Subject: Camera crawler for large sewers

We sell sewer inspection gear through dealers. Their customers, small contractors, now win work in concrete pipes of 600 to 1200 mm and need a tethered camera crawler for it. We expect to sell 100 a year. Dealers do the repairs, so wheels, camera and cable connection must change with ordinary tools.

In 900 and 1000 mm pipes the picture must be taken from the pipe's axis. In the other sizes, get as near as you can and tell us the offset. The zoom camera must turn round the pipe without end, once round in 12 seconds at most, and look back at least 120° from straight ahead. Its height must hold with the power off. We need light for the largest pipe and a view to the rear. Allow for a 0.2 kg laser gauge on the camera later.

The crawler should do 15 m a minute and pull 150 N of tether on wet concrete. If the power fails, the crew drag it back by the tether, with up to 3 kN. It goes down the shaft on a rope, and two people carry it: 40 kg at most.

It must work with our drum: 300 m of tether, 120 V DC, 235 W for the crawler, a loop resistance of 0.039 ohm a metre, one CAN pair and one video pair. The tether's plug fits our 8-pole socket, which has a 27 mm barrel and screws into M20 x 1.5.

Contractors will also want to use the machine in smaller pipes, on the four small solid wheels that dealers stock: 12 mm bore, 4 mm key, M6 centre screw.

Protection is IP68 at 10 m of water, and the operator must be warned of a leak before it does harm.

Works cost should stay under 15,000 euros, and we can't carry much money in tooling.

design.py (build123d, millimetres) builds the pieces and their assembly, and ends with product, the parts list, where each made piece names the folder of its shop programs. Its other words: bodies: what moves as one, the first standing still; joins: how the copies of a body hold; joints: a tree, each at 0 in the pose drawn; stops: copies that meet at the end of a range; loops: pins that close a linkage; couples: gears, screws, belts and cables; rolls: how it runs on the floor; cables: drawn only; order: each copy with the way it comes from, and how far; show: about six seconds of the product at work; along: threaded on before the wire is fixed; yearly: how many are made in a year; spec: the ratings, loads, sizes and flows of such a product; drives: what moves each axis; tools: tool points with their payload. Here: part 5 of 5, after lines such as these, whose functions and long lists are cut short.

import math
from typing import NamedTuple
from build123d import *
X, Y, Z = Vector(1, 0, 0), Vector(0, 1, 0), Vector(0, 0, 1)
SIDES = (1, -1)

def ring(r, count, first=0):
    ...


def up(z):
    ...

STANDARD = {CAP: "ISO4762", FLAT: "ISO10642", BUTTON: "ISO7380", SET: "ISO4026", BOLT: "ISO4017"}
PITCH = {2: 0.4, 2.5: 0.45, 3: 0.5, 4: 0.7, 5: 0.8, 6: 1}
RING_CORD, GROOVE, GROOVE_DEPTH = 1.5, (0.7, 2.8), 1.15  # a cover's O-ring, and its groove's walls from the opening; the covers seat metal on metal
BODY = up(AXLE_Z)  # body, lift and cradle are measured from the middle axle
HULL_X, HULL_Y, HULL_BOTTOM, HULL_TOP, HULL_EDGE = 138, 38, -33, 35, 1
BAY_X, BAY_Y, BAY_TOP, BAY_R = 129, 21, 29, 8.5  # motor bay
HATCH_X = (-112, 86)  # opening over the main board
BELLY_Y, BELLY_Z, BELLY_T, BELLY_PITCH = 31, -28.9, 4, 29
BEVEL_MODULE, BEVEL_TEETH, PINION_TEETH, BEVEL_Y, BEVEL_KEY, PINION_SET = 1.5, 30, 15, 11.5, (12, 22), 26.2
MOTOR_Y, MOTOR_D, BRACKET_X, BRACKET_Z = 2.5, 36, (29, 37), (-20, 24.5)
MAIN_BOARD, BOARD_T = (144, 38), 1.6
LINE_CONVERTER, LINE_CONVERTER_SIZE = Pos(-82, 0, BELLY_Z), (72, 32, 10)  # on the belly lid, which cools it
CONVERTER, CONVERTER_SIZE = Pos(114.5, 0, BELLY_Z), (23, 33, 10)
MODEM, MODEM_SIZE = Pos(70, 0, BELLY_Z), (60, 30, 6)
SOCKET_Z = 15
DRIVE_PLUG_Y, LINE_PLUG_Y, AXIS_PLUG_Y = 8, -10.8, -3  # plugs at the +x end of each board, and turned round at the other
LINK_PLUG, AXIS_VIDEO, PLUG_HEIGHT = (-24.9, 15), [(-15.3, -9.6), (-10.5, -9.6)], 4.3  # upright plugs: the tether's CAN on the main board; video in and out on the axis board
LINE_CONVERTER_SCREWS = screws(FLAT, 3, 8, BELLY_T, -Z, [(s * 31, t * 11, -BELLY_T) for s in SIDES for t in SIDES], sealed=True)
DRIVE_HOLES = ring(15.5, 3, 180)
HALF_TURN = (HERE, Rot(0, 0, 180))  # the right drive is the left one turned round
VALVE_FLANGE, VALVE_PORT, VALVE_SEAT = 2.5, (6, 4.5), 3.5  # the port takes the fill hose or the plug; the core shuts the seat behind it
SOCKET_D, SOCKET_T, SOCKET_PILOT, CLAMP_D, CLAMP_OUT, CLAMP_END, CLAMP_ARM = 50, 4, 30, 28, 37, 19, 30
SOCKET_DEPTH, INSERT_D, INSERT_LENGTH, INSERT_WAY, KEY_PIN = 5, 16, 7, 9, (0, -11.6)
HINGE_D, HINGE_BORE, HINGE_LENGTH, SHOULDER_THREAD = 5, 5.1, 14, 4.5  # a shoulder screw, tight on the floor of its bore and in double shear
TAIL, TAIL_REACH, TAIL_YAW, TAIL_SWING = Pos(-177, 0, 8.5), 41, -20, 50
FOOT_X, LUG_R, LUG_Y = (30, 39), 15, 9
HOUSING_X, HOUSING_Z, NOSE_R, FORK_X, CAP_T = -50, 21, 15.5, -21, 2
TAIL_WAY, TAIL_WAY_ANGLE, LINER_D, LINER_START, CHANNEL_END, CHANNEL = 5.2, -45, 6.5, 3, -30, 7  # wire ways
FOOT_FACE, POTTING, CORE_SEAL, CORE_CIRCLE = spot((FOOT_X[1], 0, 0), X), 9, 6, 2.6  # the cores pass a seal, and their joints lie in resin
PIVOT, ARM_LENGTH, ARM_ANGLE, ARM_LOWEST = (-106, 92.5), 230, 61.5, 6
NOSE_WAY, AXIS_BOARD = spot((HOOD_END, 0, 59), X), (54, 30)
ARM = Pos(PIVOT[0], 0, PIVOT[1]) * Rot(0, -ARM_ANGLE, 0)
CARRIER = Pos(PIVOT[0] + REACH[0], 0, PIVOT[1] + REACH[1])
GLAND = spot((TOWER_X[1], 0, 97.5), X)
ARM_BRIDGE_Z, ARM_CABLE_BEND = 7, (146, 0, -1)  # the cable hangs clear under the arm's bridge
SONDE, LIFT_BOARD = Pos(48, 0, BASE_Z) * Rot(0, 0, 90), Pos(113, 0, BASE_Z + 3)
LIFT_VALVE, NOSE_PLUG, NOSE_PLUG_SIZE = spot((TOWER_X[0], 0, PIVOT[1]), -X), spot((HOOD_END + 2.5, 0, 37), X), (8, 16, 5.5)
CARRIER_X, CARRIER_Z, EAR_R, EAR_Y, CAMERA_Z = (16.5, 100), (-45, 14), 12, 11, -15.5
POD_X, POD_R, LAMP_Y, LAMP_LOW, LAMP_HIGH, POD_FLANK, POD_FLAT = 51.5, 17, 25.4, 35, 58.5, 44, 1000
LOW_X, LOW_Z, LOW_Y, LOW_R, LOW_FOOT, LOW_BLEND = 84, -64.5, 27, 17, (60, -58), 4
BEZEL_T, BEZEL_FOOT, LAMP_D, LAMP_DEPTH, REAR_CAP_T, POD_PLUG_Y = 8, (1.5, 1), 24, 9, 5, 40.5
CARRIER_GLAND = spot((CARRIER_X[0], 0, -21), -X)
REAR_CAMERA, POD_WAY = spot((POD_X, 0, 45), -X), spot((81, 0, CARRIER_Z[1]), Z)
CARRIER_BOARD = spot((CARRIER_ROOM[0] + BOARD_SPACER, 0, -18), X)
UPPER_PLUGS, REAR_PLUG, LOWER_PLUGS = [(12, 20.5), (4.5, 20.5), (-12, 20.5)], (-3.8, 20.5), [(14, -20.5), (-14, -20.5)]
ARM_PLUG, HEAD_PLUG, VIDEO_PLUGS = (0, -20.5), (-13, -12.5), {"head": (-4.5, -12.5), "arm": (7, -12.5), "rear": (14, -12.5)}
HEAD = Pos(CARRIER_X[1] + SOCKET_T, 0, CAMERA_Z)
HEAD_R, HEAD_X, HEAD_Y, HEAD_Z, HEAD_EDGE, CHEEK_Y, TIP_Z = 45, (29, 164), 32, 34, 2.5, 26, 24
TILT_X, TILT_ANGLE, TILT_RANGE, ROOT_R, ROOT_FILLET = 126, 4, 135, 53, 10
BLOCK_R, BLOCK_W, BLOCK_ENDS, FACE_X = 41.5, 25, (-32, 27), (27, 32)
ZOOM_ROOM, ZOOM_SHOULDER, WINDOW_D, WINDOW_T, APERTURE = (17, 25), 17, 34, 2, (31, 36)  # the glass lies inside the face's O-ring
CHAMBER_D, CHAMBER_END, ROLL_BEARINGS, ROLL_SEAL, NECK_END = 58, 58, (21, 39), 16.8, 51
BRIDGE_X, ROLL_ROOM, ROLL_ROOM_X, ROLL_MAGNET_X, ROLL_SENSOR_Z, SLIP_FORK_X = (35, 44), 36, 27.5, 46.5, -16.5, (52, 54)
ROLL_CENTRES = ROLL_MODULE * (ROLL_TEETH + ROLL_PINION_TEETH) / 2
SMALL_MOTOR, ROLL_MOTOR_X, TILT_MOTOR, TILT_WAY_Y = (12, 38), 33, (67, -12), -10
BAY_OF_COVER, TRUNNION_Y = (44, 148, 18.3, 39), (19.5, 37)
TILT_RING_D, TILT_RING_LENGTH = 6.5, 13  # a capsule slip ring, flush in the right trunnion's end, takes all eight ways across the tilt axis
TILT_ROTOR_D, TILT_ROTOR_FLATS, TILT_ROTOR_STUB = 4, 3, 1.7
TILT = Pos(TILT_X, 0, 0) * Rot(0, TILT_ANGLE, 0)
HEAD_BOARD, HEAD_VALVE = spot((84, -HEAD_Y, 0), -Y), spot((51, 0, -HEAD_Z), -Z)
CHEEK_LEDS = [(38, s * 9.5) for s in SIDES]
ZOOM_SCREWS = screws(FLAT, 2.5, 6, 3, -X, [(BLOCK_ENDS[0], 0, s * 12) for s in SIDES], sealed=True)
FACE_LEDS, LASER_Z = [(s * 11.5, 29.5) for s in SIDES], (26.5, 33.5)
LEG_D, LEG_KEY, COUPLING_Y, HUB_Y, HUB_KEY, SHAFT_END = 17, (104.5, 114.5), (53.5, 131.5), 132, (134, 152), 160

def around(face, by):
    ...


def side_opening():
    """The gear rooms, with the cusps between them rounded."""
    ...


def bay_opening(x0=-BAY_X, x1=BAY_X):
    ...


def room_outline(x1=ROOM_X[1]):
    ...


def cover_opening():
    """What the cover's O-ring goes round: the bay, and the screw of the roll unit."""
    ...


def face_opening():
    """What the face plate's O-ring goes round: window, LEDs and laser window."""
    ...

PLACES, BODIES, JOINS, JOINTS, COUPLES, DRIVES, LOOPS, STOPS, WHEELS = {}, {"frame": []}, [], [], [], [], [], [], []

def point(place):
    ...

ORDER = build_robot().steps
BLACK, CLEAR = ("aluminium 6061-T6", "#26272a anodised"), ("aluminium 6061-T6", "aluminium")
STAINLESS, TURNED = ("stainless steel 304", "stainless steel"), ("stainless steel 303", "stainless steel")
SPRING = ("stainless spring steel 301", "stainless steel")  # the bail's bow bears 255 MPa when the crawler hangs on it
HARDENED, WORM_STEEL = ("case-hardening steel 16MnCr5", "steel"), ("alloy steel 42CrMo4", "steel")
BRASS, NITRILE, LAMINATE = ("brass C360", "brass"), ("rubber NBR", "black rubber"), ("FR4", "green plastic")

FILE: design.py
MADE = {
    BLACK: ["Top lid", "Belly lid", "Side cover", "Tail foot", "Tail knuckle", "Tail housing", "Lift housing", "Lift floor", "Nose", "Nose plate", "Arm", "Arm flange",
            "Carrier", "Upper pod", "Lower pod", "Roll housing", "Head housing", "Head cover", "Tilt block", "Side block", "Knob"],
    CLEAR: ["Bearing carrier", "Motor bracket", "Worm frame", "Roll bridge", "Deck", "Leg bracket", "Leg case", "Leg cover", "Wheel hub"],
    STAINLESS: ["Hull", "Socket", "Socket jaw", "Tail side cap", "Tail top cap", "Bail lug", "Right bail lug", "Link", "Upper bezel", "Lower bezel", "Rear cap", "Cheek plate",
                "Face plate", "Slip ring fork", "End axle", "Middle axle", "Lift shaft", "Neck", "Coupling", "Wheel shaft", "Tilt slip ring fork"],
    TURNED: ["Axle flange", "Tail pin", "Lift post", "Worm shaft", "Top pin", "Link pivot", "Link cap", "Wheel spacer", "Roll spacer", "Trunnion"],
    SPRING: ["Bail"],
    HARDENED: ["Axle gear", "Idler gear", "Leg pinion", "Leg idler", "Leg gear"],
    WORM_STEEL: ["Worm"],
    BRASS: ["Roll gear", "Belt cam"],
    NITRILE: ["Nose gasket", "Pod gasket", "Leg gasket"],
    LAMINATE: ["Main board", "Axis board", "Lamp board"],
}


def bought(name, finish, grams=None, material=None, threads=None):
    return {key: value for key, value in {"bought": name, "finish": finish, "grams": grams, "material": material, "threads": threads}.items() if value}


def thread(male, d, pitch, start, end):
    return {"male": male, "d": d, "pitch": pitch, "from": list(start), "to": list(end)}


def cover_ring(opening):
    """The next smaller whole size, so that it lies slightly stretched."""
    inner = math.floor(around(opening, sum(GROOVE) / 2).outer_wire().length / math.pi - RING_CORD)
    return bought(f"NBR O-ring of {RING_CORD} mm cord, size {inner}, laid in a shaped groove", "black rubber", material="rubber NBR")


def standard_part(piece):
    kind, _, size = piece.rpartition(" ")
    if kind in STANDARD:
        return bought(f"{STANDARD[kind]} {size}", "stainless steel", material="stainless steel 304")
    if kind.startswith("Sealed"):
        d, length = map(float, size[1:].split("x"))
        return bought(f"socket {piece.split()[1]} head sealing screw {size} with NBR O-ring", "stainless steel", material="stainless steel 304",
                      threads=[thread(True, d, PITCH[d], (0, 0, -0.62 * d * ("flat" in kind)), (0, 0, -length))])
    if piece.startswith("Bearing"):
        return bought("BEARING " + piece.split()[1], "steel")
    greased = piece in ("Dowel 3x14", "Dowel 8x20", "Dowel 10x24", "Key 4x10", "Key 5x10", "Key 5x20")  # inside the gear rooms; the others get wet
    lips = "one lip" if size.startswith(f"{LEG_D}x") else "two opposed lips"
    return {"Dowel": bought(f"hardened dowel pin {size}, ISO 8734", "steel", material="bearing steel 100Cr6" if greased else "stainless steel 420"),
            "O-ring": bought(f"ORING {size}", "black rubber", material="rubber NBR"),
            "Lip seal": bought(f"rotary shaft seal {size}, NBR, {lips}", "black rubber", material="rubber NBR"),
            "Key": bought(f"parallel key DIN 6885 A {size[0]}x{size}", "steel", material="steel C45" if greased else "stainless steel 304"),
            "Needle bearing": bought(f"drawn cup needle bearing {size}", "steel", 4, "bearing steel 100Cr6"),
            "Bush": bought(f"polymer plain bush {size}", "dark grey plastic", material="acetal (POM)"),
            "Spacer": bought(f"nylon spacer {size}", "white plastic", material="PA6"),
            "Shoulder screw": bought(f"socket shoulder screw 5.5 x {size}, M4", "stainless steel", material="stainless steel 304", threads=[thread(True, 4, 0.7, (0, 0, 0), (0, 0, -SHOULDER_THREAD))])}[kind]


DRIVE_MOTOR, CLUTCH = "brushless geared motor 36 mm, 48 V 60 W 4000 rpm with Hall sensors, planetary reducer 51:1", "electromagnetic tooth clutch 36 mm, 48 V 4 W, 6 N m, open without current"

LIFT_MOTOR, SMALL = "geared DC motor 32 mm, 24 V 20 W 3700 rpm, planetary reducer 166:1", "geared DC motor 12 mm, 24 V 1.5 W 8500 rpm, planetary reducer 256:1"
TYRE, RIM, STRUT = "pneumatic tyre 2.80/2.50-4 with inner tube", "die-cast split rim 4 inch, four spokes", "stainless gas strut 14/6, 60 N, stroke 80"
LAMP, SLIP_RING = "sealed dimmable LED lamp 24 mm, 24 V 3 W, with optic and glass", "capsule slip ring 8.5 mm, 8 ways, 1 A, for HD video"
TILT_RING = "capsule slip ring 6.5 mm, 8 ways, 1 A, gold contacts, for HD video, with AWG 30 and coaxial leads"
THRUST, FILL_VALVE = "thrust ball bearing F8-16M, 8 x 16 x 5", "flush nitrogen fill valve M10 x 1 with seal, self-closing core and M6 hose port"
UNITS = {
    "Drive motor": bought(DRIVE_MOTOR, "blackened steel", 370, threads=[thread(False, 3, 0.5, (*p, 0), (*p, -6)) for p in DRIVE_HOLES]),
    "Drive motor shaft": bought(DRIVE_MOTOR, "steel", 10),
    "Clutch": bought(CLUTCH, "zinc steel", 85),
    "Clutch shaft": bought(CLUTCH, "steel", 20),
    "Bevel pinion": bought("stock bevel pinion, module 1.5, 15 teeth, hardened", "steel", material="steel C45", threads=[thread(False, 3, 0.5, (0, 7.5, PINION_SET), (0, 3, PINION_SET))]),
    "Bevel gear": bought("stock bevel gear, module 1.5, 30 teeth, hardened", "steel", material="steel C45"),
    "Lift motor": bought(LIFT_MOTOR, "blackened steel", 330, threads=[thread(False, 3, 0.5, (s * 13, 0, 0), (s * 13, 0, -6)) for s in SIDES]),
    "Lift motor shaft": bought(LIFT_MOTOR, "steel", 6),
    "Worm wheel": bought("throated worm wheel, module 1.5, 24 teeth, bronze, bore 14 H7 with keyway", "bronze", material="phosphor bronze"),
    "Thrust bearing housing washer": bought(THRUST, "steel", material="bearing steel 100Cr6"),
    "Thrust bearing shaft washer": bought(THRUST, "steel", material="bearing steel 100Cr6"),
    "Worm shim": bought("shim ring DIN 988 8 x 14 x 0.3, its thickness picked at assembly", "steel", material="steel DC01"),
    "Small motor": bought(SMALL, "steel", 20),
    "Small motor shaft": bought(SMALL, "steel", material="steel C45"),
    "Roll pinion": bought("stock spur pinion with hub, module 0.4, 17 teeth", "steel", material="stainless steel 303"),
    "Disc spring": {**bought("disc spring DIN 2093 C 31.5", "blackened steel", material="spring steel"), "flexible": True},
    "Circlip": {**bought("circlip DIN 471 for a 15 mm shaft", "blackened steel", material="spring steel"), "flexible": True},
    "Tilt spacer": bought("bearing spacer ring 10 x 12 x 1", "stainless steel", material="stainless steel 304"),
    "Tilt pulley": bought("GT2 pulley, 16 teeth", "aluminium", material="aluminium 6061-T6"),
    "Tilt wheel": bought("GT2 pulley, 48 teeth, with pin hole", "aluminium", material="aluminium 6061-T6"),
    "Tilt belt": bought("GT2 toothed belt 186 x 4", "black rubber", material="rubber CR"),
    "Strut cylinder": bought(STRUT, "stainless steel", 70),
    "Strut rod": bought(STRUT, "chrome", 35),
    "Bail sleeve": bought("bronze sleeve 5.2 x 8 x 12", "bronze", material="phosphor bronze"),
    "Strut spacer": bought("nylon spacer 5.6 x 9 x 4", "black plastic", material="PA6"),
    "Slip ring": bought(SLIP_RING, "black plastic", 4),
    "Slip ring rotor": bought(SLIP_RING, "black plastic", 1),
    "Tilt slip ring": bought(TILT_RING, "black plastic", 2),
    "Tilt slip ring rotor": bought(TILT_RING, "black plastic", 1),
    "Ring magnet": bought("encoder ring magnet 22 x 28 x 2", "dark grey plastic", 3),
    "Roll magnet": bought("encoder ring magnet 15 x 24 x 2", "dark grey plastic", 3),
    "Tilt magnet": bought("encoder ring magnet 10 x 16 x 3", "dark grey plastic", 2),
    "Angle sensor": bought("potted off-axis Hall angle sensor 3.3 V", "black plastic", 1),
    "Zoom module": bought("1080p camera block, 10x optical zoom, AHD video out, 24 V 3 W", "black plastic", 85, threads=[thread(False, 2.5, 0.45, (s * up(-3)).position, (s * up(-8)).position) for s in ZOOM_SCREWS.seats]),
    "Rear camera": bought("sealed 1080p rear camera with LED ring, AHD video out, 24 V 2 W", "black plastic", 25),
    "Window": bought(f"demisting glass window {WINDOW_D} x {WINDOW_T}", "clear", material="glass"),
    "Laser window": bought("glass window 13.5 x 7 for the laser gauge", "clear", material="glass"),
    "Face LED": bought("potted LED with lens 8 mm, 24 V 0.5 W", "clear", 1),
    "Cheek LED": bought("potted LED with lens 5 mm, 24 V 0.5 W", "clear", 1),
    "Lamp": bought(LAMP, "aluminium", 12),
    "Lamp glass": bought(LAMP, "clear", 2, "glass"),
    "Line converter": bought("isolated DC/DC converter, 66 to 160 V in, 48 V 250 W out, with 5 A inlet fuse, surge clamp and thermal cut-out, on a cooling baseplate", "aluminium", 70,
                             threads=[thread(False, 3, 0.5, (s * up(-BELLY_T)).position, (s * up(-BELLY_T - 6)).position) for s in LINE_CONVERTER_SCREWS.seats]),
    "Converter": bought("DC/DC converter 48 V to 24 V, 60 W, short-circuit proof", "black plastic", 25),
    "Sonde": bought("locating sonde 512 Hz, 24 V 1 W", "orange plastic", 20),
    "Video modem": bought("two-wire video modem, AHD video in, 48 V 3 W", "blue plastic", 25),
    "Socket insert": bought("8-pole IP68 socket insert 16 mm, 250 V 5 A, keyed, with locating peg", "black plastic", 3),
    "Pin liner": bought("nylon wire sleeve 5.5 x 6.5 x 11", "white plastic", material="PA6"),
    "Window liner": bought("nylon wire sleeve 4.2 x 5.2 x 6", "white plastic", material="PA6"),
    "Nose liner": bought("nylon wire sleeve 7.6 x 9 x 13", "white plastic", material="PA6"),
    "Wall liner": bought("nylon wire grommet sleeve 8.6 x 10 x 6.5", "white plastic", material="PA6"),
    "Nose plug": bought("latching in-line plug pair, 8-pole in two rows, 1.5 A", "white plastic", 1),
    "Plug insert": bought("8-pole IP68 plug insert 16 mm, 250 V 5 A, keyed, with locating peg", "black plastic", 3),
    "Tether socket": bought("8-pole IP68 tether socket M20 x 1.5, 250 V 5 A, keyed, with potted ETFE cores", "stainless steel", 55, threads=[thread(True, 20, 1.5, (0, 0, 0), (0, 0, -9))]),
    "Core seal": bought("six-hole sealing insert 10 x 6 for a cable gland, NBR", "black rubber", material="rubber NBR"),
    "Potting": bought("two-part polyurethane potting resin, poured", "black plastic", 1),
    "Hinge screw": bought(f"socket shoulder screw {HINGE_D} x {HINGE_LENGTH}, M4", "stainless steel", material="stainless steel 420", threads=[thread(True, 4, 0.7, (0, 0, 0), (0, 0, -SHOULDER_THREAD))]),
    "Fill valve": bought(FILL_VALVE, "stainless steel", 6, threads=[thread(True, 10, 1, (0, 0, 0), (0, 0, -7)), thread(False, 6, 0.75, (0, 0, VALVE_FLANGE), (0, 0, VALVE_FLANGE - VALVE_PORT[1]))]),
    "Valve core": bought(FILL_VALVE, "brass", material="brass C360"),
    "Fill plug": bought("screw plug M6 x 0.75 with seal, for the fill valve's port", "stainless steel", 2, threads=[thread(True, 6, 0.75, (0, 0, 0), (0, 0, 0.5 - VALVE_PORT[1]))]),
    "Gland M12": bought("IP68 cable gland M12 x 1.5", "stainless steel", 18, threads=[thread(True, 12, 1.5, (0, 0, 0), (0, 0, -6))]),
    "Gland M10": bought("IP68 cable gland M10 x 1", "blackened steel", 8, threads=[thread(True, 10, 1, (0, 0, 0), (0, 0, -6))]),
    "Tyre": bought(TYRE, "#3b3b3d rubber", 720, "rubber NR"),
    "Inner tube": bought(TYRE, "black rubber", 95, "rubber"),
    "Tyre valve": bought(TYRE, "brass", 10, "brass C360"),
    "Spoked face": bought(RIM, "aluminium", material="aluminium A380"),
    "Outer rim": bought(RIM, "black paint", material="aluminium A380"),
    "Inner rim": bought(RIM, "black paint", material="aluminium A380"),
    "Side O-ring": cover_ring(side_opening()),
    "Belly O-ring": cover_ring(bay_opening()),
    "Top O-ring": cover_ring(bay_opening(*HATCH_X)),
    "Lift O-ring": cover_ring(room_outline()),
    "Head O-ring": cover_ring(cover_opening()),
    "Face O-ring": cover_ring(face_opening()),
    "Washer M6": bought("ISO7089 M6", "zinc steel"),
    "Lock nut M6": bought("ISO7040 M6", "zinc steel"),
}
OWN = {piece: {"folder": piece.lower().replace(" ", "_"), "material": material, "finish": finish} for (material, finish), pieces in MADE.items() for piece in pieces}


# ================================================================ Electrics
# Tether, 8 poles: supply and return on two 0.5 mm2 cores each (a loop of 0.039 ohm a metre), a CAN pair, and a pair that only the video modem uses.
#   The cores lie loose in the tail, so that they twist freely in its pins, and go on through a seal and resin to the plug in its foot.
# Rails
#   120 V DC line, 235 W: from the cable drum, which floats it, watches its insulation and holds it to 3.5 A, to the line converter and its fuse.
#     At full load 102 V and 2.3 A arrive over 200 m, and 89 V and 2.6 A over 300 m; the converter works down to 66 V. The stop button on the drum
#     cuts the line: every motor stops, and both clutches open, so that the crawler can be pulled back.
#   48 V, 4.4 A: from the line converter, which isolates the crawler's ground from the tether, through fuse F1 (6.3 A) on the main board.
#     A shunt behind the fuse measures the sum, and the main processor holds it to 4.4 A by cutting back the drive motors.
#   24 V, 2.5 A: from the converter in the hull to the hull's socket, for both axis boards, the lamp board, the sonde and the cameras.
#     Both sockets carry the same: 24 V and ground on two poles each, CAN, video and its screen. So the head also works straight on the hull.
#   5 V, 0.1 A: from a regulator on the main board, for the isolated CAN transceiver.
#   12 V, 0.1 A: from a step-down converter on the main board, for the gate drivers and the Hall sensors.
#   3.3 V, 0.3 A: from a step-down converter on each board, for processor, CAN and sensors.
# CAN: the tether's pair (125 kbit/s) ends on an isolated transceiver with its own floating supply, and is terminated there and at the drum.
#   The main processor passes its messages to the crawler's own bus, which joins all four boards and is terminated on the main and the lamp board.
# Video, on coaxial cable of its own
#   zoom module, tilt slip ring, head's axis board, roll slip ring, carrier's socket, lamp board, whose switch takes it or the rear camera's;
#   then arm cable, lift's axis board, nose plug, hull's socket, modem. The modem's pair goes straight to the tail's plug.
# Hull, lift, carrier and head are filled with nitrogen at 0.5 bar. Each has its fill valve, and on its board a pressure sensor (to 4 bar absolute) that warns of a leak.
# Main board
#   left and right drive motor (1.6 A, held to 1.8 A for the clutch): a DRV8300 gate driver, six 100 V MOSFETs and a shunt each; their Hall sensors: timer inputs; drive cables.
#   left and right clutch (0.1 A): a low-side switch with a flyback diode each; clutch leads in the same plugs.
#   pitch and roll sensor, on the board: when the nose rises 2 degrees under full pull, the motors are held to their rated current.
#   front plug: 48 V for the video modem and for the 24 V converter, and CAN. 24 V and CAN go on through the hull's socket and the nose plug.
# Axis board in the lift
#   lift motor (0.35 A, held to 0.5 A): DRV8871 bridge; its worm holds the arm. Angle sensor: analogue input. Sonde: switched output.
#   24 V and CAN go up the arm cable to the lamp board.
# Lamp board in the carrier
#   upper lamps (0.38 A), lower lamps (0.25 A) and the rear camera's LED ring: a dimmed low-side switch each, and a plug and lead for each lamp.
#   24 V and CAN go on through the carrier's socket and the slip ring.
# Axis board in the head
#   roll and tilt motor (0.2 A peak): a DRV8871 bridge each. Two angle sensors: analogue inputs.
#   cheek and face LEDs (0.13 A): dimmed output. Zoom module: 24 V and CAN.
#   tilt slip ring, in the right trunnion: 24 V, ground, CAN (2), video and its screen, face LEDs (2). Its inner leads run up the block's groove.
VIDEO, COAX, THIN = "blue plastic", 1.1, 0.6  # loads up to 0.5 A have thin leads, AWG 30 in ETFE


def stations(radius, runs):
    """Body, point and direction at each end of each bend, along runs of (body, frame, corner, ...)."""
    corners = [(body, (frame * Pos(p)).position) for body, frame, *points in runs for p in points]
    ways = [(b[1] - a[1]).normalized() for a, b in zip(corners, corners[1:])]
    found = [(*corners[0], ways[0])]
    for (body, p), before, after in zip(corners[1:], ways, ways[1:]):
        back = radius * math.tan(math.radians(before.get_angle(after)) / 2)
        found += [(body, p - before * back, before), (body, p + after * back, after)] if back > 0.01 else [(body, p, after)]
    return [*found, (*corners[-1], ways[-1])]


def lead(d, finish, through):
    return {"d": d, "finish": finish, "through": [[body, [round(v, 2) for v in p], [round(v, 3) for v in way]] for body, p, way in through]}


def cable(d, *runs, finish="grey plastic"):
    """Its bends have three diameters' radius."""
    return lead(d, finish, stations(3.05 * d, runs))


def cores(d, finishes, *runs, spread=0):
    """Single cores and twisted pairs, side by side. spread: the radius that they start on, in a seal."""
    radius = d if len(finishes) > 2 else d / 2
    middle = stations(3.6 * d + radius, runs)
    across = Plane((0, 0, 0), x_dir=Y if abs(middle[0][2].X) > 0.5 else X, z_dir=middle[0][2])
    for finish, start in zip(finishes, ring(radius, len(finishes))):
        aside, through = across.from_local_coords(start), []
        for k, ((body, p, way), (_, _, before)) in enumerate(zip(middle, [middle[0], *middle])):
            aside -= (way + before) * (aside.dot(way) / (1 + way.dot(before)))
            through.append((body, p + aside * (spread / d if spread and k < 2 else 1), way))
        yield lead(d, finish, through)


def twin(d, *runs):
    """A load's two leads."""
    return cores(d, ("red plastic", "black plastic"), *runs)


def on_board(board, at, height):
    return (board * Pos(*at, BOARD_T + height)).position


def body_cables():
    end, z, y, wall = MAIN_BOARD[0] / 2, BRACKET_Z[1] + BOARD_T + 1.5, LINE_PLUG_Y, BAY_X - 3.5
    tail, yaw = BODY * TAIL, BODY * TAIL * Pos(-TAIL_REACH, 0, 0) * Rot(0, 0, TAIL_YAW)
    inlet, socket, level, low, gap = HULL_X - INSERT_LENGTH, HULL_X + SOCKET_T - INSERT_LENGTH, TAIL.position.Z, BELLY_Z + MODEM_SIZE[2] / 2, BAY_Y - 2.7
    line_rear, modem_rear = (place.position.X - size[0] / 2 for place, size in ((LINE_CONVERTER, LINE_CONVERTER_SIZE), (MODEM, MODEM_SIZE)))
    converter_top, modem_top, seal = BELLY_Z + CONVERTER_SIZE[2], BELLY_Z + MODEM_SIZE[2], FOOT_X[1] - INSERT_LENGTH - POTTING - CORE_SEAL
    supply, run = ["red plastic", "red plastic", "black plastic", "black plastic"], lambda *points: ("frame", BODY, *points)
    yield from cores(1, [*supply, "grey plastic", VIDEO], ("frame", tail, (FOOT_X[1] - INSERT_LENGTH, 0, 0), (seal, 0, 0), (seal - 7, 0, 0), (0, 0, 0)),
                     ("tail knuckle", tail, (0, -17.5, 0), (17.5 - TAIL_REACH, -17.5, 0), (-TAIL_REACH, 0, 0)),
                     ("tail housing", yaw, (0, 0, 17.3), (CHANNEL_END, 0, 17.3), (CHANNEL_END, 0, 0), (HOUSING_X + 9, 0, 0)), spread=CORE_CIRCLE)
    yield from cores(1, supply, run((-inlet, -1, level), (-wall, -1, level), (-wall, -1, low + 2), (line_rear, -1, low + 2)))
    yield from cores(1, supply, run((-95, 12, BELLY_Z + LINE_CONVERTER_SIZE[2]), (-95, gap, -10), (-95, gap, 20), (-82, -y, z), (-end, -y, z)))
    yield cable(1.2, run((-inlet, 2, level + 2), (-wall, 2, level + 2), (-wall, 2, 24), (-104, 12, 24), (-104, LINK_PLUG[1], 39), (*LINK_PLUG, 39), on_board(up(BRACKET_Z[1]), LINK_PLUG, PLUG_HEIGHT)))
    yield cable(1, run((-inlet, 2.5, level - 1), (-wall, 2.5, level - 1), (-wall, 2.5, low), (-wall, 14, low), (line_rear - 3, gap, low), (28, gap, low), (33, 10, low), (modem_rear, 10, low)), finish=VIDEO)
    yield from twin(THIN, run((end, y - 2, z), (80, y - 2, z), (88, -gap, 18), (88, -gap, -12), (88, -12, modem_top)))
    yield from twin(1, run((end, y, z), (84, y, z), (108, -gap, 20), (108, -gap, -10), (108, -12, converter_top)))
    yield from cores(1, supply, run((wall - 1, 0, converter_top), (wall - 1, 0, SOCKET_Z), (socket, 0, SOCKET_Z)))
    yield cable(1.2, run((end, y + 3, z), (82, y + 3, z), (92, -4, 25.5), (wall, 0, 25.5), (wall, 0, SOCKET_Z + 2.6), (socket, 0, SOCKET_Z + 2.6)))
    yield cable(COAX, run((socket, -2.6, SOCKET_Z), (wall - 1, -2.6, SOCKET_Z), (wall - 1, -gap, 0), (96, -gap - 1.5, -6), (96, -12, modem_top)), finish=VIDEO)
    for half in HALF_TURN:
        yield cable(2.5, ("frame", BODY * half, (end, DRIVE_PLUG_Y - 2, z), (80, DRIVE_PLUG_Y - 2, z), (92, 6, 25), (119.5, 6, 25), (119.5, 6, 15.6)), finish="black plastic")
        yield from twin(THIN, ("frame", BODY * half, (end, DRIVE_PLUG_Y + 6, z), (79, DRIVE_PLUG_Y + 6, z), (79, 15, 19.5), (45, 15, 19.5), (45, 15, 13)))


def lift_cables():
    rear, front = (LIFT_BOARD.position.X + s * AXIS_BOARD[0] / 2 for s in (-1, 1))
    z, way, gland, plug = LIFT_BOARD.position.Z + BOARD_T + 1.2, NOSE_WAY.position.Z, GLAND.position, -AXIS_PLUG_Y
    under, over = (NOSE_PLUG.position.Z + s * NOSE_PLUG_SIZE[1] / 2 for s in (-1, 1))
    video_out, video_in = (on_board(LIFT_BOARD, at, 2) for at in AXIS_VIDEO)
    from_hull = lambda y: ("frame", BODY, (HULL_X + SOCKET_T + INSERT_LENGTH, y, SOCKET_Z), (166, y, SOCKET_Z), (166, y, under))
    from_nose = lambda y: ("frame", BODY, (166, y, over), (166, y, way), (152, y, way))
    yield cable(2.5, from_hull(1))
    yield cable(COAX, from_hull(-2), finish=VIDEO)
    yield cable(1.5, (*from_nose(0), (146, 2, z), (front, 2, z)))
    yield cable(2, (*from_nose(2.2), (143, 2.2, 63), (86, -4, 63), (65, -4, 63), (65, plug + 6, z), (rear, plug + 6, z)), finish="red plastic")
    yield cable(COAX, (*from_nose(-2), (143, -11, 60.5), (114, -11, 60.5), video_in + X * 4, video_in), finish=VIDEO)
    yield from twin(THIN, ("frame", BODY, (front, -6, z), (145, -6, z), (145, -6, 63.5), (80, -6, 63.5), (SONDE.position.X + 7, -7, 62)))
    yield from twin(THIN, ("frame", BODY, (rear, plug + 3, z), (79, plug + 3, z), (76, plug + 3, 65.8), (23, plug + 3, 65.8)))
    yield cable(1.2, ("frame", BODY, (rear, plug - 3, z), (80, plug - 3, z), (77, plug - 3, 65.8), (37, plug - 3, 65.8), (26, 12.5, 81.5), (PIVOT[0] + 14, 12.5, 81.5), (PIVOT[0] + 14, 12.5, PIVOT[1] - 4)))
    yield cable(2, ("frame", BODY, (rear, plug - 5, z), (80, plug - 5, z), (75, -14.3, z), (42, -14.3, z), (24, -12.5, 81.5), (-86, -12.5, 81.5), (-84.2, -10.5, 93), (-84.2, 0, gland.Z), (gland.X - 6, 0, gland.Z)))
    yield cable(COAX, ("frame", BODY, video_out, video_out - X * 14, (75, -14.3, 59), (43, -14.3, 59), (26, -10.5, 83), (-83.5, -10.5, 83), (-82, -8, 92), (-82, 0, gland.Z - 1.8), (gland.X - 6, 0, gland.Z - 1.8)), finish=VIDEO)
    top = CARRIER_GLAND.position
    # Only its two glands hold the arm cable: it is 20 longer than their widest span, and the slack bows up through the arm's window as the lift goes down.
    yield cable(6, ("frame", BODY, (gland.X - 6, 0, gland.Z), (-32, 0, gland.Z), (-32, 0, 140)), ("arm", BODY * ARM, ARM_CABLE_BEND),
                ("carrier", BODY * CARRIER, (-8, 0, top.Z), (top.X + 6, 0, top.Z)), finish="black rubber")


def carrier_cables():
    inlet, way, back, socket = CARRIER_GLAND.position + X * 6, POD_WAY.position.X, CARRIER_X[1] - LAMP_DEPTH, CARRIER_X[1] + SOCKET_T - INSERT_LENGTH
    run = lambda *points: ("carrier", BODY * CARRIER, *points)
    out_of = lambda plug, straight: [on_board(CARRIER_BOARD, plug, PLUG_HEIGHT + more) for more in (0, straight)]
    video = {name: on_board(CARRIER_BOARD, at, 2) for name, at in VIDEO_PLUGS.items()}
    yield cable(2, run(*out_of(ARM_PLUG, 7), (86, 0, inlet.Z), inlet))
    yield cable(2, run(*out_of(HEAD_PLUG, 6), (90, 0, CAMERA_Z), (socket, 0, CAMERA_Z)))
    yield cable(1.2, run(*out_of(REAR_PLUG, 6), (way - 0.5, 0, 11), (way - 0.5, 0, 42), (POD_X + 24, 0, 42)))
    yield cable(COAX, run(video["arm"], video["arm"] + X * 4, (80.5, 2, inlet.Z), inlet + Y * 2), finish=VIDEO)
    yield cable(COAX, run(video["head"], video["head"] + Z * 4, (90, -2, CAMERA_Z + 2), (socket, -2, CAMERA_Z + 2)), finish=VIDEO)
    yield cable(COAX, run(video["rear"], video["rear"] + Z * 3, (80, 10, -20), (way - 1.8, 0, -5), (way - 1.8, 0, 39), (POD_X + 24, 0, 39)), finish=VIDEO)
    yield from twin(THIN, run(*out_of(UPPER_PLUGS[1], 5), (way + 2.5, 0, 10), (way + 2.5, 0, LAMP_HIGH - 3), (back, 0, LAMP_HIGH - 3)))
    for s, upper, lower in zip(SIDES, UPPER_PLUGS[::2], LOWER_PLUGS):
        yield from twin(THIN, run(*out_of(upper, 4), (way + 1, s * 2, 4), (way + 1, s * 2, 33), (85, s * 19, 37.5), (back, s * 21, 37)))
        yield from twin(THIN, run(*out_of(lower, 8), (87.2, s * 18.5, -44), (87.2, s * 18.5, LOW_Z + 1), (back, s * 20.5, LOW_Z)))


def head_cables():
    head, floor, y = BODY * CARRIER * HEAD, CHAMBER_END - 1.3, -HEAD_Y - BOARD_T - 1.2
    rear, front = (HEAD_BOARD.position.X + s * AXIS_BOARD[0] / 2 for s in (-1, 1))
    video_out, video_in = (on_board(HEAD_BOARD, at, 2) for at in AXIS_VIDEO)
    motor_end = ROLL_MOTOR_X + SMALL_MOTOR[1] + 0.7
    from_rotor = lambda z: ("head", head, (SLIP_FORK_X[1] + 1, 0, z), (CHAMBER_END + 1.8, 0, z), (CHAMBER_END + 1.8, -15, z))
    to_board = lambda z, pin: ((floor, -21, 2 * z), (50, -25, z), (50, y, z), (rear, y, pin - AXIS_PLUG_Y))
    yield cable(2.5, ("carrier", head, (INSERT_LENGTH, 0, 0.5), (NECK_END - 16, 0, 0.5)))
    yield cable(COAX, ("carrier", head, (INSERT_LENGTH, 0, -2), (NECK_END - 16, 0, -2)), finish=VIDEO)
    yield cable(1.2, (*from_rotor(0), *to_board(0, -2)))
    yield cable(COAX, (*from_rotor(-1.3), (floor, -22.5, -1.3), (52, -25.5, -1.3), (52, -37.5, -1.3), (61, -37.5, video_out.Z), video_out), finish=VIDEO)
    yield from twin(THIN, ("head", head, (motor_end, -3, ROLL_CENTRES), (motor_end, -7.6, ROLL_CENTRES), (54, -7.6, ROLL_CENTRES), (49, -16, 15), (49, -25, 3), (49, y, 3), (rear, y, 3 - AXIS_PLUG_Y)))
    yield from twin(THIN, ("head", head, (TILT_MOTOR[0], HEAD_Y - SMALL_MOTOR[1], TILT_MOTOR[1]), (TILT_MOTOR[0], TILT_WAY_Y, TILT_MOTOR[1]), (floor, TILT_WAY_Y, TILT_MOTOR[1]), *to_board(-1.4, -4)))
    yield cable(1, ("head", head, (45.5, -4, ROLL_SENSOR_Z + 2), (45.5, -8, ROLL_SENSOR_Z + 2), (49, -24, -2.8), (49, y, -2.8), (rear, y, -6 - AXIS_PLUG_Y)))
    flank, over, shoulder = -ZOOM_ROOM[0] - 0.8, ZOOM_ROOM[1] - 2.5, ZOOM_SHOULDER
    stub, capsule = -TRUNNION_Y[1] - TILT_ROTOR_STUB, TILT_RING_LENGTH - TRUNNION_Y[1]
    to_stub = lambda z, out=3: ((TILT_X - 7, stub - out, z), (TILT_X, stub - out, z), (TILT_X, stub, z))
    up_groove = lambda x, z, across: ("tilt block", head * TILT, (x, capsule, z), (x, flank, z), (x, flank, over), (x, across, over), (shoulder + 6, across, over))
    # Each lead ends on its side of the tilt slip ring: the outer ones stand still in the head, the inner ones turn with the block.
    yield from cores(THIN, ("red plastic", "black plastic", "grey plastic", "grey plastic"), ("head", head, (front, y, AXIS_PLUG_Y), (front + 3, y, AXIS_PLUG_Y), *to_stub(-1)))
    yield cable(COAX, ("head", head, video_in, (80, -38, video_in.Z), (108, -38, 0.5), (114, -38, 0.5), *to_stub(0.5, 3.4)), finish=VIDEO)
    yield from twin(THIN, ("head", head, (front, y, 1.5), (front + 3, y, 1.5), *to_stub(1.5)))
    yield cable(1.5, (*up_groove(0, 0, -4), (shoulder + 6, -13, 14), (shoulder, -13, 14)))
    yield cable(COAX, (*up_groove(-1.4, -1.2, 4), (shoulder + 6, 13, 14), (shoulder, 13, 14)), finish=VIDEO)
    across, high = FACE_LEDS[0]
    yield from twin(THIN, (*up_groove(1.4, 1.2, -across), (shoulder + 6, -across, high), (FACE_X[0], -across, high)))
    yield from twin(THIN, ("tilt block", head * TILT, *[(x, s * (across - 2), high) for x, s in ((FACE_X[0], -1), (shoulder + 6, -1), (shoulder + 6, 1), (FACE_X[0], 1))]))
    yield cable(1, ("head", head, (front, y, -9), (front + 4, y, -9), (front + 9, -33.5, -11), (TILT_X + 12.5, -33.5, -11), (TILT_X + 12.5, -33.5, -4)))
    led, z = HEAD_X[1] - 8, CHEEK_LEDS[0][1]
    yield from twin(THIN, ("head", head, (front, y, 3), (front + 3, y, 3), (front + 8, -37, z + 1), (led, -37, z + 1)))
    yield from twin(THIN, ("head", head, (led, 37, z + 1), (145, 37, z + 1), (138, 36, 17.5), (62, 36, 17.5), (50, 36, 2), (50, 25, 2), (floor, 19, 7), (floor, -8, 7), (floor, -21, 3.2), (50, -25, 1.6),
                     (50, -37.5, 1.6), (50, -37.5, 12), (56, -37.5, 17.3), (138, -37.5, 17.3), (145, -36, z + 0.5), (led, -36, z + 0.5)))
    for s in SIDES:
        yield from twin(THIN, ("head", head, (led, s * 37, z - 0.5), (145, s * 37, z - 0.5), (145, s * 37, -z), (led, s * 37, -z)))


CABLES = [*body_cables(), *lift_cables(), *carrier_cables(), *head_cables()]


product = {
    "name": "Pipe inspection crawler",
    "yearly": 100,
    "pieces": {piece: OWN.get(piece) or UNITS.get(piece) or standard_part(piece) for piece in PLACES},
    "bodies": BODIES,
    "joins": JOINS,
    "joints": JOINTS,
    "stops": STOPS,
    "loops": LOOPS,
    "couples": COUPLES,
    "drives": DRIVES,
    "tools": [{"on": "Face plate-1", "at": point(BODY * CARRIER * HEAD * TILT * Pos(FACE_X[1], 0, 0)), "payload_kg": 0.2}],  # the optional laser gauge
    "rolls": {"along": [1, 0, 0], "wheels": WHEELS, "driven_by": "left front wheel"},  # each side has its own motor, and the crawler steers by skidding
    "cables": CABLES,
    "order": ORDER,
    "show": [{"move": {"lift": ARM_LOWEST - ARM_ANGLE}, "seconds": 1.5},
             {"move": {"left front wheel": 180, "right front wheel": 180}, "seconds": 1.5},
             {"move": {"lift": 0}, "seconds": 1.5},
             {"light": True, "seconds": 0.3},
             {"move": {"camera tilt": -94, "camera roll": -90}, "seconds": 1},
             {"move": {"camera roll": 90}, "seconds": 1.2},
             {"move": {"camera tilt": 0, "camera roll": 0}, "seconds": 1}],
    "spec": {"grams": 35000, "volts": 120, "watts": 235, "ip": 68},
}
